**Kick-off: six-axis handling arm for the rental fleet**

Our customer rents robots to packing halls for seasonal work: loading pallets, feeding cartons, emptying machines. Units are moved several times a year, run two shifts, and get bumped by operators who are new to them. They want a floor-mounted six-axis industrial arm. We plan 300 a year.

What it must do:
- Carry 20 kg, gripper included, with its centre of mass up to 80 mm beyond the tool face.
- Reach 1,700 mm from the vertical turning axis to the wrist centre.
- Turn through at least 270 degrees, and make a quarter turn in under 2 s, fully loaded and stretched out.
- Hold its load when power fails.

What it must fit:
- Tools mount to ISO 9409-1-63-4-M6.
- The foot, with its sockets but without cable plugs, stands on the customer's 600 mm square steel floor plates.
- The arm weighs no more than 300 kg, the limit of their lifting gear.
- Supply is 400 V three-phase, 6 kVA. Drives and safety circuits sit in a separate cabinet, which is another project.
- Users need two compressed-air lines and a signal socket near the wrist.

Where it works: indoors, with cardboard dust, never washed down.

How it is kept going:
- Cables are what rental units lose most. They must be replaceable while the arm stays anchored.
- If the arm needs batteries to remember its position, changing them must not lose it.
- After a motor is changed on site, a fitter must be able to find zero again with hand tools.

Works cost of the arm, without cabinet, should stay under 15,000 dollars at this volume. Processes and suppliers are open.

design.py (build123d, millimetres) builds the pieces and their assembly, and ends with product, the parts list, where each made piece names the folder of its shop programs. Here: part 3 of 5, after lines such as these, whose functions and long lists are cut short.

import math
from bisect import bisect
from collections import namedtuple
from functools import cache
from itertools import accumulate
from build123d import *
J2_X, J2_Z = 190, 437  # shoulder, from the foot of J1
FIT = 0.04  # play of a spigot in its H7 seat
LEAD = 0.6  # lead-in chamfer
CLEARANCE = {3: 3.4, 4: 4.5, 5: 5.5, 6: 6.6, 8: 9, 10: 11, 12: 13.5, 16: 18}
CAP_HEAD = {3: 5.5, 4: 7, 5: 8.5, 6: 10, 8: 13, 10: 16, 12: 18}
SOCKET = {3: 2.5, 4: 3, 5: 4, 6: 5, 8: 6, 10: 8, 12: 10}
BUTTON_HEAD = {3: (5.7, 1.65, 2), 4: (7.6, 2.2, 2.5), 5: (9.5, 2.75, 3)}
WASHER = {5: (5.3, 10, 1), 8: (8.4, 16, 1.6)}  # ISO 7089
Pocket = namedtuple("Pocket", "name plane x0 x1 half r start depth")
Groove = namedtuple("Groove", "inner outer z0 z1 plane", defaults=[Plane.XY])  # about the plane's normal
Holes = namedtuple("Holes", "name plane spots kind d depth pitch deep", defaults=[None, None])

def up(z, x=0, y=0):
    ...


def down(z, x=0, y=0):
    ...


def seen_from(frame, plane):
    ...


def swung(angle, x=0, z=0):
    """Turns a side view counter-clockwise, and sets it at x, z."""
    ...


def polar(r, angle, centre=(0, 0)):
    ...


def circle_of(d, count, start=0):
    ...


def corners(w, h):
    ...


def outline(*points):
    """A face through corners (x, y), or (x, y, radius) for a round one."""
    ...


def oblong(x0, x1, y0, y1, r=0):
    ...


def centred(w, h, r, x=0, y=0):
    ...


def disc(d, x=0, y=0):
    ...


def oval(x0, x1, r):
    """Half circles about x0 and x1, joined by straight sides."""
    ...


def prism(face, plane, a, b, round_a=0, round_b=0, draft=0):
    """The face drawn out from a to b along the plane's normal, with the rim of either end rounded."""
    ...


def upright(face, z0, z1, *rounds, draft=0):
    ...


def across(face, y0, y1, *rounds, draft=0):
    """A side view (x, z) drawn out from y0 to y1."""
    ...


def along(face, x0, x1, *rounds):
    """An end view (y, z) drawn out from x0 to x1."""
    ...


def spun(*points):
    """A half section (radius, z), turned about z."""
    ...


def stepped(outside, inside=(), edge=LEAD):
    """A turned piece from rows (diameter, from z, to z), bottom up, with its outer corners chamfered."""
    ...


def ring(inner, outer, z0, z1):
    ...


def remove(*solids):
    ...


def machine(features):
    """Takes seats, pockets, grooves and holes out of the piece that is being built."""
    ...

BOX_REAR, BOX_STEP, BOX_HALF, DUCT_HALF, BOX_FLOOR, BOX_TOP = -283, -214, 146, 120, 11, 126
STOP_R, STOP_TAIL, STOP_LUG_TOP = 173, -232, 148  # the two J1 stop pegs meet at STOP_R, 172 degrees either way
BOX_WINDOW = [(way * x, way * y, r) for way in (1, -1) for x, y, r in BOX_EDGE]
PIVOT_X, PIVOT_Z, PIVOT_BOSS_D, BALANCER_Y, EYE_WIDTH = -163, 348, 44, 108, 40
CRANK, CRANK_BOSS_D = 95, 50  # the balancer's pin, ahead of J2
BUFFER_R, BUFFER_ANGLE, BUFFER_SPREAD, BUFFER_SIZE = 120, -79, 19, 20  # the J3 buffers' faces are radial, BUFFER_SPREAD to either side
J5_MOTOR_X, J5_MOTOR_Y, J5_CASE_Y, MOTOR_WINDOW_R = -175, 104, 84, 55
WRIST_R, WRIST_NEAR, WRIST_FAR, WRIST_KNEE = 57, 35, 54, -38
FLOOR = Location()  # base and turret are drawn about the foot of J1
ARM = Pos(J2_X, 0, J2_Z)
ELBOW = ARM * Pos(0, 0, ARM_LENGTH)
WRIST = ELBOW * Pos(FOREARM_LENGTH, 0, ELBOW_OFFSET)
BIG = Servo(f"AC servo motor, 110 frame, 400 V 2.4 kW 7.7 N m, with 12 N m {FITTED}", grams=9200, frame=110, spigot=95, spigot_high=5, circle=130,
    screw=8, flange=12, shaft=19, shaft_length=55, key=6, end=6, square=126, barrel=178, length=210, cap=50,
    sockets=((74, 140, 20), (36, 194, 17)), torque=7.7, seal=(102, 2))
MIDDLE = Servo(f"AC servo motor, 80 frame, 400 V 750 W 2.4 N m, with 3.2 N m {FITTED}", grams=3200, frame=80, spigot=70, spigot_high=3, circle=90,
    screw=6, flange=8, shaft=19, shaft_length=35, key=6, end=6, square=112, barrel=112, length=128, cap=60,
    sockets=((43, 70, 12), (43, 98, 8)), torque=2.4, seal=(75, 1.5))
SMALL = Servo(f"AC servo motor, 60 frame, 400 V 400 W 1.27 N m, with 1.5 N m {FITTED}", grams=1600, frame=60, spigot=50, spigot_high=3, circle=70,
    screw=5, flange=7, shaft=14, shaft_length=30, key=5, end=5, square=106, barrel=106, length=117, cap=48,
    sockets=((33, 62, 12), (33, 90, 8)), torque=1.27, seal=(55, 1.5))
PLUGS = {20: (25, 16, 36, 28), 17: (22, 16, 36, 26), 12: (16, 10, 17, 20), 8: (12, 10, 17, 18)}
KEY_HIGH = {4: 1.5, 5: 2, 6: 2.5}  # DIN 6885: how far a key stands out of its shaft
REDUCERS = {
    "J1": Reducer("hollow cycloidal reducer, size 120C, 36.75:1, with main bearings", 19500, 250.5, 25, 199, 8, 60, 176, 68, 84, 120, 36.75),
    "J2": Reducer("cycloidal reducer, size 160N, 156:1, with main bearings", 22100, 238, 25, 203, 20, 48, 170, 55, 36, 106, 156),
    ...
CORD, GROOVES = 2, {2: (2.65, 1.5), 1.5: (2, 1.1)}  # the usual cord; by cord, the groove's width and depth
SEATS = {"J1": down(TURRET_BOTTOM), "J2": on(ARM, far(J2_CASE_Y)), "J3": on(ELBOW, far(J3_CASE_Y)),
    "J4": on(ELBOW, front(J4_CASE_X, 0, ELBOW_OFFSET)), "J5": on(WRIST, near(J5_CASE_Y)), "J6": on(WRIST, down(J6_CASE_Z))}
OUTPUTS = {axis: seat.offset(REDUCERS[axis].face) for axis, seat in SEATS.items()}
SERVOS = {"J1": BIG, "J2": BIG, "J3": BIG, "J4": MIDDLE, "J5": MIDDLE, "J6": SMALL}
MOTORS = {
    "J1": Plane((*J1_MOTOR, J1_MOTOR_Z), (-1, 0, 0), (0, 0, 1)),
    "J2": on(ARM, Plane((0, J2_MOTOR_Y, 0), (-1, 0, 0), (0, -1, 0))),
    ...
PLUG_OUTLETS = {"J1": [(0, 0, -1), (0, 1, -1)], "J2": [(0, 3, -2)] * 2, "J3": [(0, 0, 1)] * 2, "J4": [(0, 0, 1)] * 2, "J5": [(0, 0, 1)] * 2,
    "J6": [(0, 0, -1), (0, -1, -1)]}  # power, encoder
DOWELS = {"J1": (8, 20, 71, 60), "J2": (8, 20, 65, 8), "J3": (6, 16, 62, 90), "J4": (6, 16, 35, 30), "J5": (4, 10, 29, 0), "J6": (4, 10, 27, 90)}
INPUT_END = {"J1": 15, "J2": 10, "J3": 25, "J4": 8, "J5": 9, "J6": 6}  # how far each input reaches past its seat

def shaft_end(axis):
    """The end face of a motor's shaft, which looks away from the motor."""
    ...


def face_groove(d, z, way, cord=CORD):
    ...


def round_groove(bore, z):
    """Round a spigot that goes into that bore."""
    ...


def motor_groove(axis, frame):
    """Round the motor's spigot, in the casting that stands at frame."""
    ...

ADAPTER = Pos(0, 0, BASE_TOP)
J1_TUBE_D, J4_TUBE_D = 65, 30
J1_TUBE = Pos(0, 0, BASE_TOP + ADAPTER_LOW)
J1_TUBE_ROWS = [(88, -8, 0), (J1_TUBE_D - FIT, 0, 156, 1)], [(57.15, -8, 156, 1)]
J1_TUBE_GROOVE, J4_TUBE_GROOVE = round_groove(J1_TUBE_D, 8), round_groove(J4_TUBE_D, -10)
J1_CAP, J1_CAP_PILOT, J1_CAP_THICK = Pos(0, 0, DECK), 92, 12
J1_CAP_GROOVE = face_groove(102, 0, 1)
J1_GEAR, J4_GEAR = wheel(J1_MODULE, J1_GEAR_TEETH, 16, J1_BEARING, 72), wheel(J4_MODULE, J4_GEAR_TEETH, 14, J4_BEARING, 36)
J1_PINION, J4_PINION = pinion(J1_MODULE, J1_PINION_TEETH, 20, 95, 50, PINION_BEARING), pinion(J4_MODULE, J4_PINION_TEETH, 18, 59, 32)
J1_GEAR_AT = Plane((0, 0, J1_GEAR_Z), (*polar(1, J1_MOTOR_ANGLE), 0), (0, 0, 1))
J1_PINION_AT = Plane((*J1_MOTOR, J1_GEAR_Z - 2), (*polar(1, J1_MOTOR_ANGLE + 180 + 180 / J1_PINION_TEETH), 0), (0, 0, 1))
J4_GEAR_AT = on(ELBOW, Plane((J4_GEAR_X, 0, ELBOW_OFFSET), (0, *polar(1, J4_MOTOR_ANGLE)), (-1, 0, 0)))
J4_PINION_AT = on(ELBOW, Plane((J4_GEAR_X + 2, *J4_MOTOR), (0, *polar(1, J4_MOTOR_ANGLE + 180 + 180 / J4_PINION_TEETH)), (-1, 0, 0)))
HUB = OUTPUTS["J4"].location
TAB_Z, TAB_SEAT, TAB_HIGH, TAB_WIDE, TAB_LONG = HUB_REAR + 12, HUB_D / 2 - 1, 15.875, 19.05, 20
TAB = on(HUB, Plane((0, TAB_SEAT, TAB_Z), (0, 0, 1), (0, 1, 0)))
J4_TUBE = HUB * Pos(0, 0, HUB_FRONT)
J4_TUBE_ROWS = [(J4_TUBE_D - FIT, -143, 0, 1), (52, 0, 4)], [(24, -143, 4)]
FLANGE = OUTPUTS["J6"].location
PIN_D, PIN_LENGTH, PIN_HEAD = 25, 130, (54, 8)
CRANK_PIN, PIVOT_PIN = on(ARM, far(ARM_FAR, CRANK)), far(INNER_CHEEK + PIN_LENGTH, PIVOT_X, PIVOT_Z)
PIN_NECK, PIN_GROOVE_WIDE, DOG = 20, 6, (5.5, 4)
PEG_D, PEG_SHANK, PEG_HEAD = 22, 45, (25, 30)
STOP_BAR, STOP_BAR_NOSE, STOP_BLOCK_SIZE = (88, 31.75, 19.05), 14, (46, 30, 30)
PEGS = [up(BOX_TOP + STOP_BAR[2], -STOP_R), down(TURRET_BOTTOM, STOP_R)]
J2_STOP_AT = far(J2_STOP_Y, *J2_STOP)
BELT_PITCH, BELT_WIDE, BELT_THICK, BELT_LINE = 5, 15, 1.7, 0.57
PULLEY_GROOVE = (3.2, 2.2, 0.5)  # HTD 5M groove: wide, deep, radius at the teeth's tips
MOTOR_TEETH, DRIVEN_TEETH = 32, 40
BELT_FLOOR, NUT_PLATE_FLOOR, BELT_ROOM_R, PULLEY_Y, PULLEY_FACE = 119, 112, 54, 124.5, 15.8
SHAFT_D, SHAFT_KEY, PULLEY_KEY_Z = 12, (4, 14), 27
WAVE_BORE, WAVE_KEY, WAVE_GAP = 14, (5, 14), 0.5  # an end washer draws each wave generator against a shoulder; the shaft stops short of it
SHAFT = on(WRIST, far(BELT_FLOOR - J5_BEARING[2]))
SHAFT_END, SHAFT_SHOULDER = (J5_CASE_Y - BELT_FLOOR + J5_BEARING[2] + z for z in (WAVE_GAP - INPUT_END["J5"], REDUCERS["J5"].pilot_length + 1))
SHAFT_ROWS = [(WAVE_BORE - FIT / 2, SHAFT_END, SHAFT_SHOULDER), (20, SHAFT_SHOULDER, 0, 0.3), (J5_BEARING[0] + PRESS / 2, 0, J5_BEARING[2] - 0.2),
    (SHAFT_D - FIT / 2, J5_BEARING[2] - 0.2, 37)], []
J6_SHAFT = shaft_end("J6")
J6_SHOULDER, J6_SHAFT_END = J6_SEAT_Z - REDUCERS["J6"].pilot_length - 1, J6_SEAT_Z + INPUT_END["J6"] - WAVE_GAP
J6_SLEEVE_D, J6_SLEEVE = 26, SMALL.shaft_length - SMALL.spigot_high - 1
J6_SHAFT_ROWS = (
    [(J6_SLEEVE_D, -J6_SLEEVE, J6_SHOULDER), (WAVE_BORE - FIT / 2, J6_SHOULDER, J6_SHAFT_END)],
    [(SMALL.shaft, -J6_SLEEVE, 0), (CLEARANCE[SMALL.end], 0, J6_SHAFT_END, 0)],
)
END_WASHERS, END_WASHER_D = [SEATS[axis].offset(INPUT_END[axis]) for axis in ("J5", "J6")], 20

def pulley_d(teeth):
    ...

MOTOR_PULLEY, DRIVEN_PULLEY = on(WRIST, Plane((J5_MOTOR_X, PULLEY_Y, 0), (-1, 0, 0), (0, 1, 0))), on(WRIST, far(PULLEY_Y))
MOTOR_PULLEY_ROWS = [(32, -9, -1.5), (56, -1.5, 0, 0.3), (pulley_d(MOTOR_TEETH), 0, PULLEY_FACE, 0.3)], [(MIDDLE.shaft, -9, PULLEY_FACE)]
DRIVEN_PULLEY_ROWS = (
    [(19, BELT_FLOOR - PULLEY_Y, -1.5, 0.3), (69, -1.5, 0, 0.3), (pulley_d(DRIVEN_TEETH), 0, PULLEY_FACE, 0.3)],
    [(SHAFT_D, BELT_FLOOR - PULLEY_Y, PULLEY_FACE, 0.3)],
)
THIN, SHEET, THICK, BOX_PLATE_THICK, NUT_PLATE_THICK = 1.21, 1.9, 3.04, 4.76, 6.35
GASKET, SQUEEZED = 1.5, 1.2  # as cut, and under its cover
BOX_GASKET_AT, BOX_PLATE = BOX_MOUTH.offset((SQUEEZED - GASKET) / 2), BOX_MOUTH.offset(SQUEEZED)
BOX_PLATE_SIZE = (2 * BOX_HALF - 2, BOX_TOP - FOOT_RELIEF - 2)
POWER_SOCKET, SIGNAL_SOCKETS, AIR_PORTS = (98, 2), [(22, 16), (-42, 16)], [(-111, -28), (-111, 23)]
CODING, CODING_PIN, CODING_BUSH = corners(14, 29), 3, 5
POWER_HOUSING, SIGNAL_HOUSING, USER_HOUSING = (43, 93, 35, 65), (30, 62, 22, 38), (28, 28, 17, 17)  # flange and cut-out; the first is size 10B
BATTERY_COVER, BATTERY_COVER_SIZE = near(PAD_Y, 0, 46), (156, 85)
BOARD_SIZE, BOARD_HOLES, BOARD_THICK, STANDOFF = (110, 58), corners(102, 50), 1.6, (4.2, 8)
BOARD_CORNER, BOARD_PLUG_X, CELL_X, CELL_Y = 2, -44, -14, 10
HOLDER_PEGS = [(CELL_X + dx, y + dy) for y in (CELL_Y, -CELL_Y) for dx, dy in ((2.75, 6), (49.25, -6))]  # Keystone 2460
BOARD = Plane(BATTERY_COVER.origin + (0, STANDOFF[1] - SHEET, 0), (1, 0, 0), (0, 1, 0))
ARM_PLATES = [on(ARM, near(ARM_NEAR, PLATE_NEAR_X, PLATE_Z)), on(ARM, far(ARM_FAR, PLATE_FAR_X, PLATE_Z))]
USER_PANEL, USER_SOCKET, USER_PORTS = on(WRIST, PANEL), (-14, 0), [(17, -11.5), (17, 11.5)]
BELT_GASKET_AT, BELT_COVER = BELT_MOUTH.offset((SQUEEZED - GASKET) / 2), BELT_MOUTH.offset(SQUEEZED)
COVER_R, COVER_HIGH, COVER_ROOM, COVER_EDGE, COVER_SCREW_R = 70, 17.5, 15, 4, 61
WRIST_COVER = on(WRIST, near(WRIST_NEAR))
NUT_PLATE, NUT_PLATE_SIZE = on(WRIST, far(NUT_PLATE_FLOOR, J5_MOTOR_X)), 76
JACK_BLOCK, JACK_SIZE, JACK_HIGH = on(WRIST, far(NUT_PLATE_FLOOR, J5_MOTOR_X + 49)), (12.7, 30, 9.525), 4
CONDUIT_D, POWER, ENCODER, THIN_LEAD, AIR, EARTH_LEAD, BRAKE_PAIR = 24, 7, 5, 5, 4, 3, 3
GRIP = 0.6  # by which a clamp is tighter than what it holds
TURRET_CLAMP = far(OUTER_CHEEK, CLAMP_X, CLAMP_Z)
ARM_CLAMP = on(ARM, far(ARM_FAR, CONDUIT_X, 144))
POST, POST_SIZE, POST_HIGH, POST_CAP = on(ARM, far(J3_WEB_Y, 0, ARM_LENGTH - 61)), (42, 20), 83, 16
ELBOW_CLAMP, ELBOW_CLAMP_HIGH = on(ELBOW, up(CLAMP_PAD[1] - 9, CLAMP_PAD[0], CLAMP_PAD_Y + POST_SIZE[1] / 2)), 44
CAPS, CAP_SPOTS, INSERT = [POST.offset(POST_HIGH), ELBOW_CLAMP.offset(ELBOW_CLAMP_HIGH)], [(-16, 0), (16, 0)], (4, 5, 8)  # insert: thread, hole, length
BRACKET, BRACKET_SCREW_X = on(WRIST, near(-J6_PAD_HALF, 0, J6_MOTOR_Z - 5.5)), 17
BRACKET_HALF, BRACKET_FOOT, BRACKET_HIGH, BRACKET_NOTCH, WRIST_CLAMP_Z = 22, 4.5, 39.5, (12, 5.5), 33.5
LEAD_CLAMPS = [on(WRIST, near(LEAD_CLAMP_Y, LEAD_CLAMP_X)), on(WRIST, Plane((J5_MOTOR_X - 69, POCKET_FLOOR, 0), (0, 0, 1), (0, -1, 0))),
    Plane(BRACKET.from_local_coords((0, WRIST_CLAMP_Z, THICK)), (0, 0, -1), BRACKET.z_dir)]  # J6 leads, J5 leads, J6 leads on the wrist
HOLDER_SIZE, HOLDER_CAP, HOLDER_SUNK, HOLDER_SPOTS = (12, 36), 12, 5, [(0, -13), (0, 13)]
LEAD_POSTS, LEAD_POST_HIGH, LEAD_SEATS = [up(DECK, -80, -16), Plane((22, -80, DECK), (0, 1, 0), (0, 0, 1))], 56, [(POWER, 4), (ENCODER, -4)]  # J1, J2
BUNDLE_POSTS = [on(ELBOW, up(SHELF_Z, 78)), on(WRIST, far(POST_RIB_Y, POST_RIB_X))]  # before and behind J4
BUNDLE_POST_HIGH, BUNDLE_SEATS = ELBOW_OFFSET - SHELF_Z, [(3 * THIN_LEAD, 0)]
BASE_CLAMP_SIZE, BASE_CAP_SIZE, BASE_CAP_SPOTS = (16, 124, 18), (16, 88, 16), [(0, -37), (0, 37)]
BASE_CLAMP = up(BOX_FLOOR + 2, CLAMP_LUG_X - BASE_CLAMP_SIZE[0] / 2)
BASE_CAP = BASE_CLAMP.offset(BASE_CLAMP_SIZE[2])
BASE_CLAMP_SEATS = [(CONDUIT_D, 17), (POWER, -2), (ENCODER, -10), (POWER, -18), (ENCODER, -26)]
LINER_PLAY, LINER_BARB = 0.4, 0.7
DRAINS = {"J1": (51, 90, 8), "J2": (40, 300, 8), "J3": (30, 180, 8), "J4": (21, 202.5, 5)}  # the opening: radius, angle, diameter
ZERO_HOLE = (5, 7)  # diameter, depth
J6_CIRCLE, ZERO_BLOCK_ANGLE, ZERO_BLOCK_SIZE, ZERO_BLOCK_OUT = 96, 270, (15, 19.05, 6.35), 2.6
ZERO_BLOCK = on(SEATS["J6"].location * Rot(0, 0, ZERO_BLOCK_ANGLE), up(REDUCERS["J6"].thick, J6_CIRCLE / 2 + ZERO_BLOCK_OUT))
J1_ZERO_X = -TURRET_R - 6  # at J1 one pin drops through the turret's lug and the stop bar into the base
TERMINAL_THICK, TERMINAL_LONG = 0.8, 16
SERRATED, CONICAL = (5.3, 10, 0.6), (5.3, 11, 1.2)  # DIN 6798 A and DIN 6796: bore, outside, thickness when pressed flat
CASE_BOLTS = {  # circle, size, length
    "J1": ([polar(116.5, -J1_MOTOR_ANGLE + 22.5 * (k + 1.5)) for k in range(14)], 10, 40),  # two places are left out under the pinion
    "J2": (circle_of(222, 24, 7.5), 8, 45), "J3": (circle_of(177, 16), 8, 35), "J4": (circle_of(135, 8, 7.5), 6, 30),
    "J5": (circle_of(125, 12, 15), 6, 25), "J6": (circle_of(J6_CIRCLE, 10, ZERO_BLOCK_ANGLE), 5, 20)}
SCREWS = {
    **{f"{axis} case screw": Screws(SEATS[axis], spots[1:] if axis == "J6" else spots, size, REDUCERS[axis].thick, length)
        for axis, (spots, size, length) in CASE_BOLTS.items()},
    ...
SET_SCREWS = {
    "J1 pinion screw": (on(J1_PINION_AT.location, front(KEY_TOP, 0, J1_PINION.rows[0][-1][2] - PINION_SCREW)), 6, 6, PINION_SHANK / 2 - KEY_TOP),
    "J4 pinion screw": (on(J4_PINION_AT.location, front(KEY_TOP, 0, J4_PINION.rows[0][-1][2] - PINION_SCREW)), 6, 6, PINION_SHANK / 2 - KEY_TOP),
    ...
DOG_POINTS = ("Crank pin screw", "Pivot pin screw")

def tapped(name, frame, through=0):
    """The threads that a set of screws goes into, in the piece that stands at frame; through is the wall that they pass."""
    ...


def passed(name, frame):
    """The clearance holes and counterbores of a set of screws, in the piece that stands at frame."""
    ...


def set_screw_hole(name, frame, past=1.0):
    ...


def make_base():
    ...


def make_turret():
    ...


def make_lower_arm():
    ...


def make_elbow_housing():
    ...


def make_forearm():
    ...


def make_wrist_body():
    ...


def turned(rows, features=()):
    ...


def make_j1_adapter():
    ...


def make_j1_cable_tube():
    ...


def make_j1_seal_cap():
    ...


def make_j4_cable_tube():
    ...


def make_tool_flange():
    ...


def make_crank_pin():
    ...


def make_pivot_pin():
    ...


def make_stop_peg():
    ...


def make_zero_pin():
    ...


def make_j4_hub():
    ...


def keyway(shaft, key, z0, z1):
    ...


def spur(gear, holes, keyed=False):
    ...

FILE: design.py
J1_GEAR_HOLES, J4_GEAR_HOLES = passed("J1 gear screw", J1_GEAR_AT.location), passed("J4 gear screw", J4_GEAR_AT.location)
J1_PINION_HOLES, J4_PINION_HOLES = [set_screw_hole("J1 pinion screw", J1_PINION_AT.location, 0)], [set_screw_hole("J4 pinion screw",
    J4_PINION_AT.location, 0)]


def make_j1_centre_gear():
    return spur(J1_GEAR, J1_GEAR_HOLES)


def make_j4_centre_gear():
    return spur(J4_GEAR, J4_GEAR_HOLES)


def make_j1_pinion():
    return spur(J1_PINION, J1_PINION_HOLES, keyed=True)


def make_j4_pinion():
    return spur(J4_PINION, J4_PINION_HOLES, keyed=True)


MOTOR_PULLEY_HOLES = [set_screw_hole("Motor pulley screw", MOTOR_PULLEY.location, 0), tapped("Rim screw", MOTOR_PULLEY.location)]
DRIVEN_PULLEY_HOLES = [set_screw_hole("Driven pulley screw", DRIVEN_PULLEY.location, 0)]


def pulley(rows, teeth, key, holes):
    wide, deep, tip = PULLEY_GROOVE
    outside = pulley_d(teeth) / 2
    with BuildSketch() as toothed:
        Circle(outside)
        with PolarLocations(outside - deep + wide / 2, teeth):
            Circle(wide / 2, mode=Mode.SUBTRACT)
        fillet(toothed.vertices(), tip)
    with BuildPart() as piece:
        add(stepped(*rows))
        with BuildSketch():
            Circle(outside + deep)
            add(toothed.sketch, mode=Mode.SUBTRACT)
        extrude(amount=PULLEY_FACE, mode=Mode.SUBTRACT)
        remove(keyway(rows[1][0][0], key, *rows[1][0][1:3]))
        machine(holes)
    return piece.part


def make_motor_pulley():
    return pulley(MOTOR_PULLEY_ROWS, MOTOR_TEETH, MIDDLE.key, MOTOR_PULLEY_HOLES)


def make_driven_pulley():
    return pulley(DRIVEN_PULLEY_ROWS, DRIVEN_TEETH, SHAFT_KEY[0], DRIVEN_PULLEY_HOLES)


def keyseat(shaft, key, z):
    wide, long = key
    return Pocket("keyseat", Plane((shaft / 2, 0, z), (0, 0, 1), (1, 0, 0)), -long / 2, long / 2, wide / 2, wide / 2, 0, wide - KEY_HIGH[wide])


KEYSEATS = [keyseat(WAVE_BORE, WAVE_KEY, round((SHAFT_END + SHAFT_SHOULDER) / 2)), keyseat(SHAFT_D, SHAFT_KEY, PULLEY_KEY_Z)]
SHAFT_THREAD = tapped("J5 input screw", SHAFT.location)
J6_KEYSEAT = keyseat(WAVE_BORE, WAVE_KEY, round((J6_SHOULDER + J6_SHAFT_END) / 2))
J6_KEY_SLOT = Pocket("slot for the motor's key", Plane((J6_SLEEVE_D / 2, 0, 0), (0, 0, 1), (1, 0, 0)), -J6_SLEEVE - SMALL.key, -1, SMALL.key / 2,
    SMALL.key / 2, 0, (J6_SLEEVE_D - SMALL.shaft) / 2 + 1)


def make_j5_input_shaft():
    return turned(SHAFT_ROWS, [*KEYSEATS, SHAFT_THREAD])


def make_j6_input_shaft():
    return turned(J6_SHAFT_ROWS, [J6_KEYSEAT, J6_KEY_SLOT])


# ---------------------------------------------------------------- milled pieces
STOP_BAR_AT = Pos(STOP_BAR_NOSE - STOP_R - STOP_BAR[0] / 2, 0, BOX_TOP)
STOP_BAR_HOLES = [*passed("Stop bar screw", STOP_BAR_AT), *[Holes(name, up(STOP_BAR[2], x - STOP_BAR_AT.position.X), [(0, 0)], "drill", d, STOP_BAR[2])
    for name, x, d in (("stop peg", -STOP_R, PEG_D + 0.5), ("way for the zero pin", J1_ZERO_X, ZERO_HOLE[0] + 2))]]
STOP_BLOCK_HOLES = passed("Stop block screw", J2_STOP_AT.location)
JACK_HOLES = [*passed("Jack block screw", JACK_BLOCK.location), set_screw_hole("Jack screw", JACK_BLOCK.location)]
ZERO_BLOCK_HOLES = [h._replace(depth=min(h.depth, ZERO_BLOCK_SIZE[2])) for h in passed("Zero block screw", ZERO_BLOCK.location)]
TAB_HOLES = passed("Tab screw", TAB.location)
TAB_TOE, TAB_SLOPE = 5, 35
TAB_SIDE = [(-TAB_LONG / 2, 0), (TAB_LONG / 2, 0), (TAB_LONG / 2, TAB_TOE), (TAB_LONG / 2 - (TAB_HIGH - TAB_TOE) / math.tan(math.radians(TAB_SLOPE)),
    TAB_HIGH), (-TAB_LONG / 2, TAB_HIGH)]
COVER_POCKET = Pocket("belt room", down(0), J5_MOTOR_X - BELT_ROOM_R, BELT_ROOM_R, BELT_ROOM_R, BELT_ROOM_R, 0, COVER_ROOM)
COVER_HOLES = passed("Belt cover screw", BELT_COVER.location)


def block(size, holes):
    with BuildPart() as piece:
        Box(*size, align=(Align.CENTER, Align.CENTER, Align.MIN))
        machine(holes)
    return piece.part


def make_stop_bar():
    return block(STOP_BAR, STOP_BAR_HOLES)


def make_stop_block():
    with BuildPart() as piece:
        with BuildSketch():
            SlotOverall(*STOP_BLOCK_SIZE[:2])
        extrude(amount=STOP_BLOCK_SIZE[2])
        machine(STOP_BLOCK_HOLES)
    return piece.part


def make_jack_block():
    return block(JACK_SIZE, JACK_HOLES)


def make_zero_block():
    return block(ZERO_BLOCK_SIZE, ZERO_BLOCK_HOLES)


def make_zero_tab():
    with BuildPart() as tab:
        add(across(outline(*TAB_SIDE), -TAB_WIDE / 2, TAB_WIDE / 2))
        machine(TAB_HOLES)
    return tab.part


def make_belt_cover():
    with BuildPart() as cover:
        add(upright(oval(J5_MOTOR_X, 0, COVER_R), 0, COVER_HIGH, 0, COVER_EDGE))
        machine([COVER_POCKET, *COVER_HOLES])
    return cover.part


# ---------------------------------------------------------------- sheet pieces
def screw_holes(name, frame):
    s = SCREWS[name]
    return [disc(CLEARANCE[s.size], *tuple(seen_from(frame, s.plane).from_local_coords(spot))[:2]) for spot in s.spots]


def sheet(face, thickness, cut_outs=(), holes=()):
    with BuildPart() as piece:
        with BuildSketch():
            add(face)
            add(list(cut_outs), mode=Mode.SUBTRACT)
        extrude(amount=thickness)
        machine(holes)
    return piece.part


AIR_THREAD = (10, 1)
AIR_HOLE = AIR_THREAD[0] + 0.5
BOX_PLATE_HOLES = [tapped(name, BOX_PLATE.location, BOX_PLATE_THICK) for name in ("Power socket screw", "Signal socket screw")]
PANEL_HOLES = [tapped("User socket screw", USER_PANEL.location, THICK)]
BRACKET_HOLES = [tapped("Wrist clamp screw", BRACKET.location, THICK)]
BATTERY_COVER_HOLES = [Holes("stand-offs", up(SHEET), BOARD_HOLES, "drill", STANDOFF[0], SHEET)]
NUT_PLATE_HOLES = [Holes("J5 motor screws", up(NUT_PLATE_THICK), SCREWS["J5 motor screw"].spots, "tap through", 6, NUT_PLATE_THICK)]


def make_connector_plate():
    sockets = [centred(*POWER_HOUSING[2:], 2, *POWER_SOCKET), *[centred(*SIGNAL_HOUSING[2:], 2, *spot) for spot in SIGNAL_SOCKETS],
        *[disc(AIR_HOLE, *spot) for spot in AIR_PORTS]]
    return sheet(centred(*BOX_PLATE_SIZE, 4), BOX_PLATE_THICK, sockets + screw_holes("Box screw", BOX_PLATE.location), BOX_PLATE_HOLES)


def make_box_gasket():
    return sheet(centred(*BOX_PLATE_SIZE, 4), GASKET, [outline(*BOX_WINDOW), *screw_holes("Box screw", BOX_GASKET_AT.location)])


def make_battery_cover():
    return sheet(centred(*BATTERY_COVER_SIZE, 3), SHEET, screw_holes("Battery cover screw", BATTERY_COVER.location), BATTERY_COVER_HOLES)


def make_arm_plate():
    return sheet(centred(62, 80, 5), THIN, screw_holes("Near plate screw", ARM_PLATES[0].location))


def make_user_panel():
    return sheet(outline((-44, -31, 7), (44, -40, 7), (44, 40, 7), (-44, 31, 7)), THICK,
        [disc(USER_HOUSING[2], *USER_SOCKET), *[disc(AIR_HOLE, *spot) for spot in USER_PORTS], *screw_holes("Panel screw", USER_PANEL.location)], PANEL_HOLES)


def make_belt_gasket():
    return sheet(oval(J5_MOTOR_X, 0, COVER_R), GASKET, [oval(J5_MOTOR_X, 0, BELT_ROOM_R), *screw_holes("Belt cover screw", BELT_GASKET_AT.location)])


def make_wrist_cover():
    return sheet(disc(2 * WRIST_R) & oblong(-70, 70, WRIST_KNEE + 2, 70), SHEET, screw_holes("Wrist cover screw", WRIST_COVER.location))


def make_wrist_bracket():
    half = [(BRACKET_NOTCH[0], BRACKET_NOTCH[1], 3), (BRACKET_NOTCH[0], -BRACKET_FOOT, 3), (BRACKET_HALF, -BRACKET_FOOT, 3), (BRACKET_HALF, BRACKET_HIGH, 3)]
    return sheet(outline(*half, *[(-x, y, r) for x, y, r in half[::-1]]), THICK, screw_holes("Bracket screw", BRACKET.location), BRACKET_HOLES)


def make_nut_plate():
    return sheet(centred(NUT_PLATE_SIZE, NUT_PLATE_SIZE, 6), NUT_PLATE_THICK, [disc(40)], NUT_PLATE_HOLES)


def make_bearing_retainer():
    return sheet(disc(56), THIN, [disc(30), *screw_holes("Retainer screw", SCREWS["Retainer screw"].plane.location)])


def make_end_washer():
    return sheet(disc(END_WASHER_D), THICK, [disc(CLEARANCE[5])])


def make_pulley_rim():
    return sheet(disc(56), THIN, [disc(20), *screw_holes("Rim screw", SCREWS["Rim screw"].plane.location)])


def make_battery_board():
    return sheet(centred(*BOARD_SIZE, BOARD_CORNER), BOARD_THICK, [*[disc(3.2, *spot) for spot in BOARD_HOLES], *[disc(2.6, *spot) for spot in HOLDER_PEGS]])


# ---------------------------------------------------------------- printed clamps
def channel(d):
    """The end view of a channel with a round roof."""
    return outline((-d / 2, -1), (d / 2, -1), (d / 2, d, d / 2), (-d / 2, d, d / 2))


def saddle(high):
    """The conduit's seat, with a slot under it for the lower arm's earth lead."""
    slot = oblong(-EARTH_LEAD / 2, EARTH_LEAD / 2, high - CONDUIT_D / 2 - EARTH_LEAD + GRIP, high, 1)
    return across(disc(CONDUIT_D - GRIP, 0, high), -16, 16), across(slot, -16, 16)


def make_turret_clamp():
    with BuildPart() as clamp:
        add(upright(centred(106, 48, 6), 0, 26, 0, 4))
        remove(along(channel(CONDUIT_D - GRIP), -46, 54), upright(centred(74, 43, 3), 0, 23.5, 0, 2))
        machine(passed("Turret clamp screw", TURRET_CLAMP.location))
    return clamp.part


def make_arm_clamp():
    with BuildPart() as clamp:
        add(upright(oblong(-25, 25, -56, 10, 4), 0, 26, 0, 3))
        remove(across(channel(CONDUIT_D - GRIP), -57, 11), upright(oblong(-22.5, 22.5, -52, -8, 2), 0, 23.5, 0, 1))
        machine(passed("Arm clamp screw", ARM_CLAMP.location))
    return clamp.part


def make_conduit_post():
    with BuildPart() as post:
        add(upright(centred(*POST_SIZE, 4), 0, POST_HIGH))
        remove(*saddle(POST_HIGH), across(centred(18, 54, 6, 0, 37), -16, 16))
        machine(passed("Post screw", POST.location)[:1])
    return post.part


def make_conduit_cap():
    with BuildPart() as cap:
        add(upright(centred(*POST_SIZE, 4), 0, POST_CAP, 0, 2))
        remove(across(disc(CONDUIT_D - GRIP), -16, 16))
        machine(passed("Elbow cap screw", CAPS[1].location))
    return cap.part


def make_elbow_clamp():
    with BuildPart() as clamp:
        add(upright(centred(*POST_SIZE, 4), 0, ELBOW_CLAMP_HIGH))
        remove(*saddle(ELBOW_CLAMP_HIGH))
        machine([*passed("Elbow clamp screw", ELBOW_CLAMP.location), Holes("inserts", up(ELBOW_CLAMP_HIGH), CAP_SPOTS, "flat", INSERT[1], INSERT[2] + 2)])
    return clamp.part


def make_lead_clamp():
    with BuildPart() as clamp:
        add(upright(centred(12, 36, 3), 0, 9, 0, 1))
        remove(along(oblong(-THIN_LEAD - 1, THIN_LEAD + 1, -2, THIN_LEAD - GRIP, 1.5), -7, 7))
        fillet([e for e in clamp.edges(Select.NEW) if abs((e @ 0.5).X) > 5.9], 2)  # the leads bend over a round mouth
        machine(passed("Lead clamp screw", LEAD_CLAMPS[0].location))
    return clamp.part


def holder_half(seats, high, seat_z, holes, size=HOLDER_SIZE):
    """A post, with its seats in the top, or its cap, with them in the bottom."""
    with BuildPart() as half:
        add(upright(centred(*size, 3), 0, high))
        remove(*[along(disc(d - GRIP, y, seat_z), -size[0], size[0]) for d, y in seats])
        machine(holes)
    return half.part


def make_lead_post():
    return holder_half(LEAD_SEATS, LEAD_POST_HIGH, LEAD_POST_HIGH, passed("J1 post screw", LEAD_POSTS[0].location)[:1])


def make_lead_cap():
    return holder_half(LEAD_SEATS, HOLDER_CAP, 0, passed("J1 post screw", LEAD_POSTS[0].offset(LEAD_POST_HIGH).location))


def make_bundle_post():
    return holder_half(BUNDLE_SEATS, BUNDLE_POST_HIGH, BUNDLE_POST_HIGH, passed("Bundle screw", BUNDLE_POSTS[0].location)[:1])


def make_bundle_cap():
    return holder_half(BUNDLE_SEATS, HOLDER_CAP, 0, passed("Bundle screw", BUNDLE_POSTS[0].offset(BUNDLE_POST_HIGH).location))


def make_base_clamp():
    *size, high = BASE_CLAMP_SIZE
    inserts = Holes("inserts", up(high), BASE_CAP_SPOTS, "flat", INSERT[1], INSERT[2] + 2)
    return holder_half(BASE_CLAMP_SEATS, high, high, [inserts, *passed("Base clamp screw", BASE_CLAMP.location)], size)


def make_base_cap():
    *size, high = BASE_CAP_SIZE
    return holder_half(BASE_CLAMP_SEATS, high, 0, passed("Base cap screw", BASE_CAP.location), size)


def liner(tube, wall, bead):
    """A sleeve that keeps the leads off a steel cable tube: a round bead lies on the tube's top, and four barbed fingers snap under its foot"""
    bore, low, high = tube[1][0][:3]
    outer = (bore - LINER_PLAY) / 2
    inner, barb, foot = outer - wall, bore / 2 + LINER_BARB, low - 0.2
    with BuildPart() as sleeve:
        add(spun((inner, foot - 4, 0.7 * wall), (outer, foot - 4), (barb, foot - 1), (barb, foot), (outer, foot), (outer, high), (inner + bead, high),
            (inner + bead, high + bead, 0.25 * bead), (inner, high + bead, 0.7 * bead)))
        for angle in (0, 90):
            remove(along(oblong(-1, 1, foot - 6, foot + 25, 0.9), -bore, bore).moved(Rot(0, 0, angle)))
    return sleeve.part


def make_j1_liner():
    return liner(J1_TUBE_ROWS, 2, 5.5)


def make_j4_liner():
    return liner(J4_TUBE_ROWS, 1, 4)


# ---------------------------------------------------------------- bought parts
def hexagon(flats):
    return outline(*circle_of(flats / math.cos(math.radians(30)), 6))


@cache
def make_screw(size, length, button=False):
    """ISO 4762, or ISO 7380 with a button head."""
    across_head, high, key = BUTTON_HEAD[size] if button else (CAP_HEAD[size], size, SOCKET[size])
    r, tip = across_head / 2, min(0.6, 0.12 * size)
    head = [(r, 0.15 * high), (0.9 * r, 0.4 * high), (0.45 * r + 0.3, high)] if button else [(r, 0.9 * high), (r - 0.1 * high, high)]
    with BuildPart() as screw:
        add(spun((0, -length), (size / 2 - tip, -length), (size / 2, tip - length), (size / 2, 0), (r, 0), *head, (0, high)))
        remove(upright(hexagon(key), 0.45 * high, high))
    return screw.part


@cache
def make_set_screw(size, length, dog=False):
    """ISO 4026, or ISO 4028 with a dog point."""
    tip = [(DOG[0] / 2, -length), (DOG[0] / 2, DOG[1] - length), (size / 2, DOG[1] + 0.5 - length)] if dog else [(size * 0.38, -length),
        (size / 2, size * 0.12 - length)]
    with BuildPart() as screw:
        add(spun((0, -length), *tip, (size / 2, 0), (0, 0)))
        remove(upright(hexagon(size / 2), -0.39 * length, 0))
    return screw.part


@cache
def make_dowel(d, length):
    return stepped([(d, 0, length)], (), d / 10)


@cache
def make_o_ring(mean, cord):
    return Solid.make_torus(mean / 2, cord / 2)


def make_lip_seal(shaft, outside, wide):
    return spun((outside / 2, 0), (outside / 2, wide), (shaft / 2 + 1, wide), (shaft / 2 - 0.1, 0.3 * wide), (shaft / 2 + 0.6, 0.1 * wide),
        (shaft / 2 + 2, 0.1 * wide), (shaft / 2 + 2.4, wide - 1.5), (outside / 2 - 1.5, wide - 1.5), (outside / 2 - 1.5, 0))


@cache
def make_inner_ring(bore, outside, wide, inner):
    return stepped([(inner - 0.04, 0, 0.3 * wide), (inner + 1.96, 0.3 * wide, 0.7 * wide), (inner - 0.04, 0.7 * wide, wide)], [(bore, 0, wide, 0.3)], 0)


@cache
def make_outer_ring(bore, outside, wide, inner):
    land = (inner + outside) / 2
    return stepped([(outside, 0, wide, 0.3)], [(land, 0, 0.3), (inner, 0.3, 0.3 * wide - 0.02), (inner + 2, 0.3 * wide - 0.02, 0.7 * wide + 0.02),
        (inner, 0.7 * wide + 0.02, wide - 0.3), (land, wide - 0.3, wide)], 0)


@cache
def make_key(wide, long):
    return upright(oval((wide - long) / 2, (long - wide) / 2, wide / 2), 0, wide)


@cache
def make_washer(size):
    return ring(*WASHER[size][:2], 0, WASHER[size][2])


def rotor_rows(m, play):
    return [(m.shaft + 1 + play, -m.spigot_high, 20 - play / 2), (m.frame / 2 + play, 20 - play / 2, m.square - 30 + play / 2),
        (m.shaft + 1 + play, m.square - 30 + play / 2, m.length - 8 + play / 2)]


@cache
def make_stator(m):
    half = m.frame / 2
    with BuildPart() as stator:
        add(upright(centred(m.frame, m.frame, 8), 0, m.flange))
        with BuildSketch(up(m.flange)):
            Rectangle(m.frame, m.frame)
            with PolarLocations(m.circle / 2 + 6, 4, 45):  # channels for the screws
                RectangleRounded(CAP_HEAD[m.screw] + 15, CAP_HEAD[m.screw] + 5, CAP_HEAD[m.screw] / 2 + 1, mode=Mode.SUBTRACT)
            with PolarLocations(half, 4):  # flutes
                with GridLocations(1, m.frame / 2.6, 1, 2):
                    Rectangle(2.4, m.frame / 25, mode=Mode.SUBTRACT)
        extrude(amount=m.square - m.flange)
        add(stepped([(m.spigot - FIT, -m.spigot_high, 0)]))
        if m.barrel > m.square:  # brake housing
            add(upright(disc(m.frame - 4), m.square, m.barrel, 0, 5))
        add(upright(disc(m.cap), m.barrel, m.length, 0, 3))  # encoder cap
        for r, z, thread in m.sockets:
            add(along(centred(thread + 6, thread + 6, 3, 0, z), r - 26 if m is BIG else half - 2, r))
            add(along(disc(thread, 0, z), r, r + 7))
        remove(stepped(rotor_rows(m, 0.08), (), 0))
        machine([Holes("screws", up(m.flange), circle_of(m.circle, 4, 45), "drill", CLEARANCE[m.screw], m.flange)])
    return stator.part


def end_thread(m):
    return Holes("shaft end", down(-m.shaft_length), [(0, 0)], "tap", m.end, 2.5 * m.end)


@cache
def make_rotor(m):
    with BuildPart() as rotor:
        add(stepped([(m.shaft - FIT / 2, -m.shaft_length, -m.spigot_high, 0.5), *rotor_rows(m, 0)], (), 0))
        add(prism(oval(m.key / 2 + 2 - m.shaft_length, -m.spigot_high - 4 - m.key / 2, m.key / 2 - FIT / 4), Plane((0, 0, 0), (0, 0, 1), (1, 0, 0)),
            0, m.shaft / 2 + KEY_HIGH[m.key] - FIT / 4))
        machine([end_thread(m)])
    return rotor.part

@cache
def make_plug(thread):
    """An angled plug: its nut on z = 0, its cable leaving toward +x."""
    nut, nut_length, elbow, outlet = PLUGS[thread]
    with BuildPart() as plug:
        add(stepped([(nut, 0, nut_length, 1), (0.8 * nut, nut_length, elbow - 0.3 * nut)]))
        add(across(outline((-0.42 * nut, elbow - 0.42 * nut), (0.5 * nut, elbow - 0.42 * nut), (0.5 * nut, elbow + 0.42 * nut),
            (-0.42 * nut, elbow + 0.42 * nut, 0.5 * nut)), -0.42 * nut, 0.42 * nut, 0.2 * nut, 0.2 * nut))
        add(along(disc(0.62 * nut, 0, elbow), 0, outlet, 0, 1))
        remove(upright(disc(thread), 0, 8))
    return plug.part


def plug_plane(axis, k):
    r, z, _ = SERVOS[axis].sockets[k]
    return Plane(MOTORS[axis].from_local_coords((r, 0, z)), PLUG_OUTLETS[axis][k], MOTORS[axis].x_dir)


def case_groove(r):
    return round_groove(r.pilot, -4)


def carrier_rows(r, play):
    return [(r.output - FIT + play, -r.pilot_length, 2 - play / 2), (r.output + 6 + play, 2 - play / 2, r.thick - 2 + play / 2),
        (r.output - FIT + play, r.thick - 2 + play / 2, r.face)]


def make_reducer_case(axis):
    r, (spots, size, _) = REDUCERS[axis], CASE_BOLTS[axis]
    play = 2 * FIT if r.pilot > 180 else FIT
    with BuildPart() as case:
        add(stepped([(r.pilot - play, -r.pilot_length, 0), (r.flange, 0, r.thick), (r.pilot, r.thick, r.body_end)]))
        remove(stepped(carrier_rows(r, 0.08), (), 0))
        machine([case_groove(r), Holes("case screws", up(r.thick), spots, "drill", CLEARANCE[size], r.thick)])
    return case.part


HOLLOW = {"J1": (J1_TUBE_D + 3, 116, J1_GEAR, J1_GEAR_AT), "J4": (J4_TUBE_D + 2, 70, J4_GEAR, J4_GEAR_AT)}  # bore, head of the input sleeve, its gear
PLANETS = {"J2": 68, "J3": 48}


def input_rows(axis, play):
    """The part of the input that runs inside the carrier."""
    r, end = REDUCERS[axis], INPUT_END[axis]
    if axis not in HOLLOW:
        return [(r.sleeve + play, -r.pilot_length - 0.5, end + 10 * play)]
    return [(r.sleeve + play, -r.pilot_length - 0.5, end - 6 - play / 2), (r.sleeve + 4 + play, end - 6 - play / 2, end + play / 2)]


def output_holes(axis):
    return [tapped(f"{axis} output screw", SEATS[axis].location)]


def make_reducer_output(axis):
    r = REDUCERS[axis]
    with BuildPart() as output:
        add(stepped(carrier_rows(r, 0), (), 0))
        chamfer(output.edges().group_by(Axis.Z)[-1], LEAD)
        if axis in PLANETS:
            for spot in circle_of(r.sleeve + PLANETS[axis] + 1, 3):
                add(upright(disc(PLANETS[axis], *spot), -r.pilot_length - 10, -r.pilot_length + 1))
        remove(stepped(input_rows(axis, 0.08), (), 0))
        if axis in HOLLOW:
            remove(upright(disc(HOLLOW[axis][0]), 0, r.face))
        else:  # room for the end screw
            remove(upright(disc(END_WASHER_D + 4), 0, INPUT_END[axis] + 10))
        if axis in DRAINS:
            remove(upright(disc(DRAINS[axis][2], *polar(*DRAINS[axis][:2])), -r.pilot_length, r.face))
        if axis in DOWELS:
            d, length, radius, angle = DOWELS[axis]
            remove(upright(disc(d, *polar(radius, angle)), r.face - length / 2, r.face))
        machine([face_groove(r.groove, r.face, -1), *output_holes(axis)])
    return output.part


def sleeve_holes(axis):
    return [tapped(f"{axis} gear screw", SEATS[axis].location,
        -seen_from(SEATS[axis].location, HOLLOW[axis][3]).origin.Z - REDUCERS[axis].pilot_length - 0.5)]


def make_reducer_input(axis):
    r, seat = REDUCERS[axis], SEATS[axis].location
    with BuildPart() as piece:
        if axis in HOLLOW:
            bore, head, gear, at = HOLLOW[axis]
            z = seen_from(seat, at).origin.Z
            add(stepped([(gear.rows[1][0][0] - FIT, z - 4, z, 0.3), (head, z, -r.pilot_length - 0.5), *input_rows(axis, 0)],
                [(bore, z - 4, INPUT_END[axis])], 0))
            machine(sleeve_holes(axis))
        else:
            m, end, way = SERVOS[axis], INPUT_END[axis], 1 if axis == "J5" else round(MOTORS[axis].x_dir.X)
            if axis in PLANETS:  # an input gear, whose bore ends on the motor's shaft
                floor = seen_from(seat, shaft_end(axis)).origin.Z
                z, hub, shaft, key = floor - m.shaft_length + m.spigot_high + 1, r.sleeve - 2, m.shaft, m.key
                bore = [(shaft, z, floor), (CLEARANCE[m.end], floor, end, 0)]
            else:  # a wave generator
                z, floor, hub, shaft, key = -r.pilot_length - 1, end, 24, WAVE_BORE, WAVE_KEY[0]
                bore = [(shaft, z, end)]
            add(stepped([(hub, z, -r.pilot_length - 0.5, 0), *input_rows(axis, 0)], bore))
            remove(keyway(shaft, key, z, floor).moved(Rot(0, 0, 90 - 90 * way)))
    return piece.part


# The gas spring: each part has its eye at the origin, and reaches toward +x.
BALANCER_LENGTH = math.hypot(J2_X + CRANK - PIVOT_X, J2_Z - PIVOT_Z)
BALANCER_TILT = math.degrees(math.atan2(J2_Z - PIVOT_Z, J2_X + CRANK - PIVOT_X))
# It is a short twin-tube unit: the bore reaches into the eye's neck, and the gas is stored in the ring round it (118 bar on the 18 mm rod)
# Its eyes may stand 275 to 461 apart; from one J2 stop to the other they need 278 to 459.
CYLINDER_D, CYLINDER_LENGTH, CYLINDER_BORE, CYLINDER_FLOOR, GAS_RING = 62, 249, 25, 20, (31, 56, 34, 207)
GUIDE, GUIDE_D, SKIRT_FLOOR, SKIRT_BORE, CUFF = (216, 247), 31, 213, 57, 11
ROD_D, ROD_LENGTH, PISTON, ROD_COLLAR = 18, 255, 10, (30, 10, 26)
# The boot's cuff is turned back into the cylinder's skirt, where the folds stack round the rod's guide. Solid they are 32 long, and have 40 at the stop.
BOOT_FOLDS, BOOT_WALL, BOOT_D, BOOT_BORE, BOOT_LIP = 20, 0.8, 53, 34, Groove(24, ROD_COLLAR[0] + 1, 22.5, 24.5)
BOOT_START = SKIRT_FLOOR + BOOT_WALL
ROD_AT, CYLINDER_AT = Pos(0, BALANCER_Y) * swung(BALANCER_TILT, PIVOT_X, PIVOT_Z), Pos(0, BALANCER_Y) * swung(BALANCER_TILT + 180, J2_X + CRANK, J2_Z)
TO_X = Rot(0, 90, 0)


def make_balancer_cylinder():
    with BuildPart() as cylinder:
        add(across(disc(50), -EYE_WIDTH / 2, EYE_WIDTH / 2, 2, 2))
        add(stepped([(36, 10, 28), (CYLINDER_D, 28, CYLINDER_LENGTH - CUFF, 0.5), (CYLINDER_D - 2 * BOOT_WALL, CYLINDER_LENGTH - CUFF, CYLINDER_LENGTH, 0.3)])
            .moved(TO_X))
        rooms = [stepped([(CYLINDER_BORE, CYLINDER_FLOOR, GUIDE[0]), (ROD_D, *GUIDE), (SKIRT_BORE, GUIDE[1], CYLINDER_LENGTH)], (), 0),
            ring(*GAS_RING), ring(GUIDE_D, SKIRT_BORE, SKIRT_FLOOR, GUIDE[1]), along(disc(4, 0, GAS_RING[2] + 4), 0, GAS_RING[0] / 2 + 1)]
        remove(*[room.moved(TO_X) for room in rooms], across(disc(PIN_D), -30, 30))
    return cylinder.part


def make_balancer_rod():
    with BuildPart() as rod:
        add(across(disc(44), -EYE_WIDTH / 2, EYE_WIDTH / 2, 2, 2))
        add(stepped([ROD_COLLAR, (ROD_D - FIT, ROD_COLLAR[2], ROD_LENGTH - PISTON), (CYLINDER_BORE - 2 * FIT, ROD_LENGTH - PISTON, ROD_LENGTH)], (), 0)
            .moved(TO_X))
        orifice = along(disc(1.5, 0, (ROD_D + CYLINDER_BORE) / 4), ROD_LENGTH - PISTON, ROD_LENGTH)
        remove(ring(*BOOT_LIP[:4]).moved(TO_X), orifice, across(disc(PIN_D), -30, 30))
    return rod.part


def make_boot_cuff():
    """The end of the boot that stays with the cylinder: it lies under the clip, and lines the skirt."""
    outer, inner, rim, wall = CYLINDER_D / 2, SKIRT_BORE / 2, CYLINDER_LENGTH, BOOT_WALL
    with BuildPart() as cuff:
        add(spun((outer, rim - CUFF), (outer, rim + wall), (inner - wall, rim + wall), (inner - wall, BOOT_START), (BOOT_BORE / 2, BOOT_START),
            (BOOT_BORE / 2, SKIRT_FLOOR), (inner, SKIRT_FLOOR), (inner, rim), (outer - wall, rim), (outer - wall, rim - CUFF)))
    return cuff.part


def make_balancer_boot():
    """The folds, moulded in one with the cuff, and the lip that lies in the rod's collar."""
    end, lip = (BALANCER_LENGTH - BOOT_START - z for z in (BOOT_LIP.z1, BOOT_LIP.z0))
    slant = 1.5  # the wall of a fold, measured along the radius
    folds = [(BOOT_D / 2 if k % 2 else BOOT_BORE / 2 + slant, end * k / (2 * BOOT_FOLDS)) for k in range(2 * BOOT_FOLDS + 1)]
    with BuildPart() as boot:
        add(spun(*folds, (folds[-1][0], lip), (BOOT_LIP.inner / 2, lip), (BOOT_LIP.inner / 2, end), *[(r - slant, z) for r, z in folds[::-1]]))
    return boot.part


def make_boot_clip():
    with BuildPart() as clip:
        add(ring(CYLINDER_D, CYLINDER_D + 2, 0, 9))
        add(upright(oblong(-CYLINDER_D / 2 - 8, -CYLINDER_D / 2 - 0.5, -9, 9, 2), 0, 9))
    return clip.part


def make_belt():
    with BuildPart() as belt:
        with BuildSketch():
            for grow, mode in ((BELT_THICK, Mode.ADD), (0, Mode.SUBTRACT)):
                a, b = pulley_d(DRIVEN_TEETH) / 2 + grow, pulley_d(MOTOR_TEETH) / 2 + grow
                t, motor = 90 + math.degrees(math.asin((a - b) / -J5_MOTOR_X)), (J5_MOTOR_X, 0)
                add(Face(Wire([Edge.make_three_point_arc(polar(a, -t), (a, 0), polar(a, t)), Edge.make_line(polar(a, t), polar(b, t, motor)),
                    Edge.make_three_point_arc(polar(b, t, motor), polar(b, 180, motor), polar(b, -t, motor)),
                    Edge.make_line(polar(b, -t, motor), polar(a, -t))])), mode=mode)
        extrude(amount=BELT_WIDE)
    return belt.part


def make_socket(housing, high, screws, size):
    """A rectangular bulkhead connector: flange on z = 0, insert through the plate, a locking lever at each end."""
    w, h, cut_w, cut_h = housing
    with BuildPart() as socket:
        add(upright(centred(w, h, 4), 0, 4))
        add(upright(centred(w - 2, cut_h + 5, 4), 4, high))
        add(upright(centred(cut_w - 1, cut_h - 1, 2), -16, 0))
        remove(upright(centred(w - 9, cut_h - 2, 2), high - 9, high))
        for sx in (1, -1):
            for sy in (1, -1):
                add(along(outline((sy * cut_h * 0.2, 7, 2), (sy * cut_h * 0.5, 7, 2), (sy * h * 0.58, high + 3, 2), (sy * h * 0.46, high + 8, 2)),
                    sx * (w / 2 - 1), sx * (w / 2 + 1.5)))
        machine([Holes("screws", up(4), screws, "drill", CLEARANCE[size], 4)])
    return socket.part


def make_coded_socket(pins):
    high = 16
    with BuildPart() as socket:
        add(make_socket(SIGNAL_HOUSING, high, [(0, -26), (0, 26)], 3))
        for spot in CODING:
            if spot in pins:
                add(upright(disc(CODING_PIN, *spot), high - 9, high - 1, 0, 1))
            else:
                add(upright(disc(CODING_BUSH, *spot) - disc(CODING_PIN + 0.2, *spot), high - 9, high - 5))
    return socket.part


def make_user_socket():
    with BuildPart() as socket:
        add(upright(centred(*USER_HOUSING[:2], 3), 0, 3))
        add(stepped([(USER_HOUSING[2] - 0.5, -12, 0), (20, 0, 12)]))
        remove(upright(disc(15), 6, 12))
        machine([Holes("screws", up(3), corners(22, 22)[::2], "drill", CLEARANCE[3], 3)])
    return socket.part


def make_air_port():
    with BuildPart() as port:
        add(upright(hexagon(17), 0, 6))
        add(stepped([(AIR_THREAD[0], -12, 0), (14, 0, 14)], [(4, -12, 14)], 0.5))
    return port.part


def make_lock_nut():
    """ISO 4035, on an air port."""
    with BuildPart() as nut:
        add(upright(hexagon(16) - disc(AIR_THREAD[0]), 0, 5))
        add(spun((0, 0), (8, 0), (9.3, 1.04), (9.3, 3.96), (8, 5), (0, 5)), mode=Mode.INTERSECT)
    return nut.part


def make_insert():
    return ring(*INSERT[:2], -INSERT[2], 0)


def make_terminal():
    """DIN 46234: its ring on z = 0, its barrel toward +y."""
    with BuildPart() as terminal:
        add(upright(disc(10) + oblong(-2, 2, 0, TERMINAL_LONG - 1) - disc(5.3), 0, TERMINAL_THICK))
        add(across(disc(4.4, 0, 2.4), TERMINAL_LONG - 6, TERMINAL_LONG))
    return terminal.part


def make_serrated_washer():
    """DIN 6798 A, as pressed flat."""
    bore, outside, thick = SERRATED
    with BuildPart() as washer:
        with BuildSketch():
            Circle(outside / 2)
            Circle(bore / 2, mode=Mode.SUBTRACT)
            with PolarLocations(outside / 2, 11):
                Rectangle(2.4, 0.4, mode=Mode.SUBTRACT)
        extrude(amount=thick)
    return washer.part


def make_spring_washer():
    """DIN 6796, as pressed flat; free, it stands 1.55 high."""
    return ring(*CONICAL[:2], 0, CONICAL[2])


def make_grease_nipple():
    with BuildPart() as nipple:
        add(upright(hexagon(9), 0, 3))
        add(spun((0, -5.5), (4, -5.5), (4, 3), (2.2, 4), (2.2, 6), (3.2, 7.5), (2.2, 9.5), (0, 9.5)))
    return nipple.part


def make_buffer():
    return stepped([(6, -10, 0), (BUFFER_SIZE, 0, BUFFER_SIZE, 2)])


def make_standoff():
    return ring(3, STANDOFF[0], 0, STANDOFF[1])


# ---------------------------------------------------------------- placing
def screws(name):
    s = SCREWS[name]
    return [s.plane.location * Pos(x, y, s.grip) * make_screw(s.size, s.length, s.button) for x, y in s.spots]


def set_screw(name):
    tip, size, length, _ = SET_SCREWS[name]
    return tip.offset(length).location * make_set_screw(size, length, name in DOG_POINTS)


def washers(name):
    s = SCREWS[name]
    return [s.plane.location * Pos(x, y, s.grip - s.washer) * make_washer(s.size) for x, y in s.spots]


def keyed(shaft, seat):
    return shaft.location * seat.plane.offset(-seat.depth).location


def plug(axis, k):
    return plug_plane(axis, k).location * make_plug(SERVOS[axis].sockets[k][2])


def dowel(axis):
    d, length, r, angle = DOWELS[axis]
    return OUTPUTS[axis].location * Pos(*polar(r, angle), -length / 2) * make_dowel(d, length)


def rotor_at(axis):
    """The rotor turns its key to the keyway of what it drives."""
    driven = {"J1": J1_PINION_AT, "J4": J4_PINION_AT}.get(axis, MOTORS[axis])
    return Plane(MOTORS[axis].origin, driven.x_dir, MOTORS[axis].z_dir).location


def seated(frame, groove, cord=CORD):
    """An O-ring's place, mean diameter and cord: on the floor of a round groove, in the middle of a face groove."""
    in_face = groove.z1 - groove.z0 < cord
    mean = (groove.inner + groove.outer) / 2 if in_face else groove.inner + cord
    return frame * groove.plane.location * Pos(0, 0, (groove.z0 + groove.z1) / 2), mean, cord


O_RINGS = {
    **{f"{axis} case O-ring": seated(SEATS[axis].location, case_groove(r)) for axis, r in REDUCERS.items()},
    **{f"{axis} output O-ring": seated(SEATS[axis].location, face_groove(r.groove, r.face, -1)) for axis, r in REDUCERS.items()},
    **{f"{axis} motor O-ring": seated(FLOOR, motor_groove(axis, FLOOR), m.seal[1]) for axis, m in SERVOS.items() if axis != "J5"},
    "J1 tube O-ring": seated(J1_TUBE, J1_TUBE_GROOVE),
    "J1 cap O-ring": seated(J1_CAP, J1_CAP_GROOVE),
    "J4 tube O-ring": seated(J4_TUBE, J4_TUBE_GROOVE),
}
PORTS = [(plate.location * Pos(*spot), thick) for plate, thick, spots in ((BOX_PLATE, BOX_PLATE_THICK, AIR_PORTS), (USER_PANEL, THICK, USER_PORTS))
    for spot in spots]
INSERTS = [SCREWS[name].plane.location * Pos(*spot) for name in ("Elbow cap screw", "Base cap screw") for spot in SCREWS[name].spots]


def o_ring(name):
    return O_RINGS[name][0] * make_o_ring(*O_RINGS[name][1:])


if __name__ == "__main__":
    assembly = Compound(children=[
        FLOOR * make_base(),  # Base-1
        FLOOR * make_turret(),  # Turret-1
        ARM * make_lower_arm(),  # Lower arm-1
        ELBOW * make_elbow_housing(),  # Elbow housing-1
        WRIST * make_forearm(),  # Forearm-1
        WRIST * make_wrist_body(),  # Wrist body-1
        FLANGE * make_tool_flange(),  # Tool flange-1
        ADAPTER * make_j1_adapter(),  # J1 adapter-1
        J1_TUBE * make_j1_cable_tube(),  # J1 cable tube-1
        J1_CAP * make_j1_seal_cap(),  # J1 seal cap-1
        J1_GEAR_AT.location * make_j1_centre_gear(),  # J1 centre gear-1
        J1_PINION_AT.location * make_j1_pinion(),  # J1 pinion-1
        STOP_BAR_AT * make_stop_bar(),  # Stop bar-1
        J2_STOP_AT.location * make_stop_block(),  # Stop block-1
        CRANK_PIN.location * make_crank_pin(),  # Crank pin-1
        PIVOT_PIN.location * make_pivot_pin(),  # Pivot pin-1
        J4_GEAR_AT.location * make_j4_centre_gear(),  # J4 centre gear-1
        J4_PINION_AT.location * make_j4_pinion(),  # J4 pinion-1
        HUB * make_j4_hub(),  # J4 hub-1
        J4_TUBE * make_j4_cable_tube(),  # J4 cable tube-1
        TAB.location * make_zero_tab(),  # Zero tab-1
        SCREWS["Zero pin screw"].plane.location * make_zero_pin(),  # Zero pin-1
        ZERO_BLOCK.location * make_zero_block(),  # Zero block-1
        SHAFT.location * make_j5_input_shaft(),  # J5 input shaft-1
        J6_SHAFT.location * make_j6_input_shaft(),  # J6 input shaft-1
        *[plane.location * make_end_washer() for plane in END_WASHERS],  # End washer
        SCREWS["Retainer screw"].plane.location * make_bearing_retainer(),  # Bearing retainer-1
        MOTOR_PULLEY.location * make_motor_pulley(),  # Motor pulley-1
        SCREWS["Rim screw"].plane.location * make_pulley_rim(),  # Pulley rim-1
        DRIVEN_PULLEY.location * make_driven_pulley(),  # Driven pulley-1
        NUT_PLATE.location * make_nut_plate(),  # Nut plate-1
        JACK_BLOCK.location * make_jack_block(),  # Jack block-1
        BELT_GASKET_AT.location * make_belt_gasket(),  # Belt gasket-1
        BELT_COVER.location * make_belt_cover(),  # Belt cover-1
        WRIST_COVER.location * make_wrist_cover(),  # Wrist cover-1
        BRACKET.location * make_wrist_bracket(),  # Wrist bracket-1
        USER_PANEL.location * make_user_panel(),  # User panel-1
        BOX_GASKET_AT.location * make_box_gasket(),  # Box gasket-1
        BOX_PLATE.location * make_connector_plate(),  # Connector plate-1
        BATTERY_COVER.location * make_battery_cover(),  # Battery cover-1
        BOARD.location * make_battery_board(),  # Battery board-1
        TURRET_CLAMP.location * make_turret_clamp(),  # Turret clamp-1
        ARM_CLAMP.location * make_arm_clamp(),  # Arm clamp-1
        POST.location * make_conduit_post(),  # Conduit post-1
        ELBOW_CLAMP.location * make_elbow_clamp(),  # Elbow clamp-1
        *[plane.location * make_conduit_cap() for plane in CAPS],  # Conduit cap
        *[plane.location * make_lead_clamp() for plane in LEAD_CLAMPS],  # Lead clamp
        *[plane.location * make_lead_post() for plane in LEAD_POSTS],  # Lead post
        *[plane.offset(LEAD_POST_HIGH).location * make_lead_cap() for plane in LEAD_POSTS],  # Lead cap
        *[plane.location * make_bundle_post() for plane in BUNDLE_POSTS],  # Bundle post
        *[plane.offset(BUNDLE_POST_HIGH).location * make_bundle_cap() for plane in BUNDLE_POSTS],  # Bundle cap
        BASE_CLAMP.location * make_base_clamp(),  # Base clamp-1
        BASE_CAP.location * make_base_cap(),  # Base cap-1
        J1_TUBE * make_j1_liner(),  # J1 liner-1
        J4_TUBE * make_j4_liner(),  # J4 liner-1
        *[plane.location * make_arm_plate() for plane in ARM_PLATES],  # Arm plate
        *[plane.location * make_stop_peg() for plane in PEGS],  # Stop peg
        MOTORS["J1"].location * make_stator(SERVOS["J1"]),  # J1 motor-1
        rotor_at("J1") * make_rotor(SERVOS["J1"]),  # J1 rotor-1
        SEATS["J1"].location * make_reducer_case("J1"),  # J1 reducer case-1
        SEATS["J1"].location * make_reducer_output("J1"),  # J1 reducer output-1
        SEATS["J1"].location * make_reducer_input("J1"),  # J1 reducer input-1
        plug("J1", 0),  # J1 plug-1
        plug("J1", 1),  # J1 encoder plug-1
        o_ring("J1 case O-ring"),  # J1 case O-ring-1
        o_ring("J1 output O-ring"),  # J1 output O-ring-1
        o_ring("J1 motor O-ring"),  # J1 motor O-ring-1
        o_ring("J1 tube O-ring"),  # J1 tube O-ring-1
        o_ring("J1 cap O-ring"),  # J1 cap O-ring-1
        dowel("J1"),  # J1 dowel-1
        MOTORS["J2"].location * make_stator(SERVOS["J2"]),  # J2 motor-1
        rotor_at("J2") * make_rotor(SERVOS["J2"]),  # J2 rotor-1
        SEATS["J2"].location * make_reducer_case("J2"),  # J2 reducer case-1
        SEATS["J2"].location * make_reducer_output("J2"),  # J2 reducer output-1
        SEATS["J2"].location * make_reducer_input("J2"),  # J2 reducer input-1
        plug("J2", 0),  # J2 plug-1
        plug("J2", 1),  # J2 encoder plug-1
        o_ring("J2 case O-ring"),  # J2 case O-ring-1
        o_ring("J2 output O-ring"),  # J2 output O-ring-1
        o_ring("J2 motor O-ring"),  # J2 motor O-ring-1
        dowel("J2"),  # J2 dowel-1
        MOTORS["J3"].location * make_stator(SERVOS["J3"]),  # J3 motor-1
        rotor_at("J3") * make_rotor(SERVOS["J3"]),  # J3 rotor-1
        SEATS["J3"].location * make_reducer_case("J3"),  # J3 reducer case-1
        SEATS["J3"].location * make_reducer_output("J3"),  # J3 reducer output-1
        SEATS["J3"].location * make_reducer_input("J3"),  # J3 reducer input-1
        plug("J3", 0),  # J3 plug-1
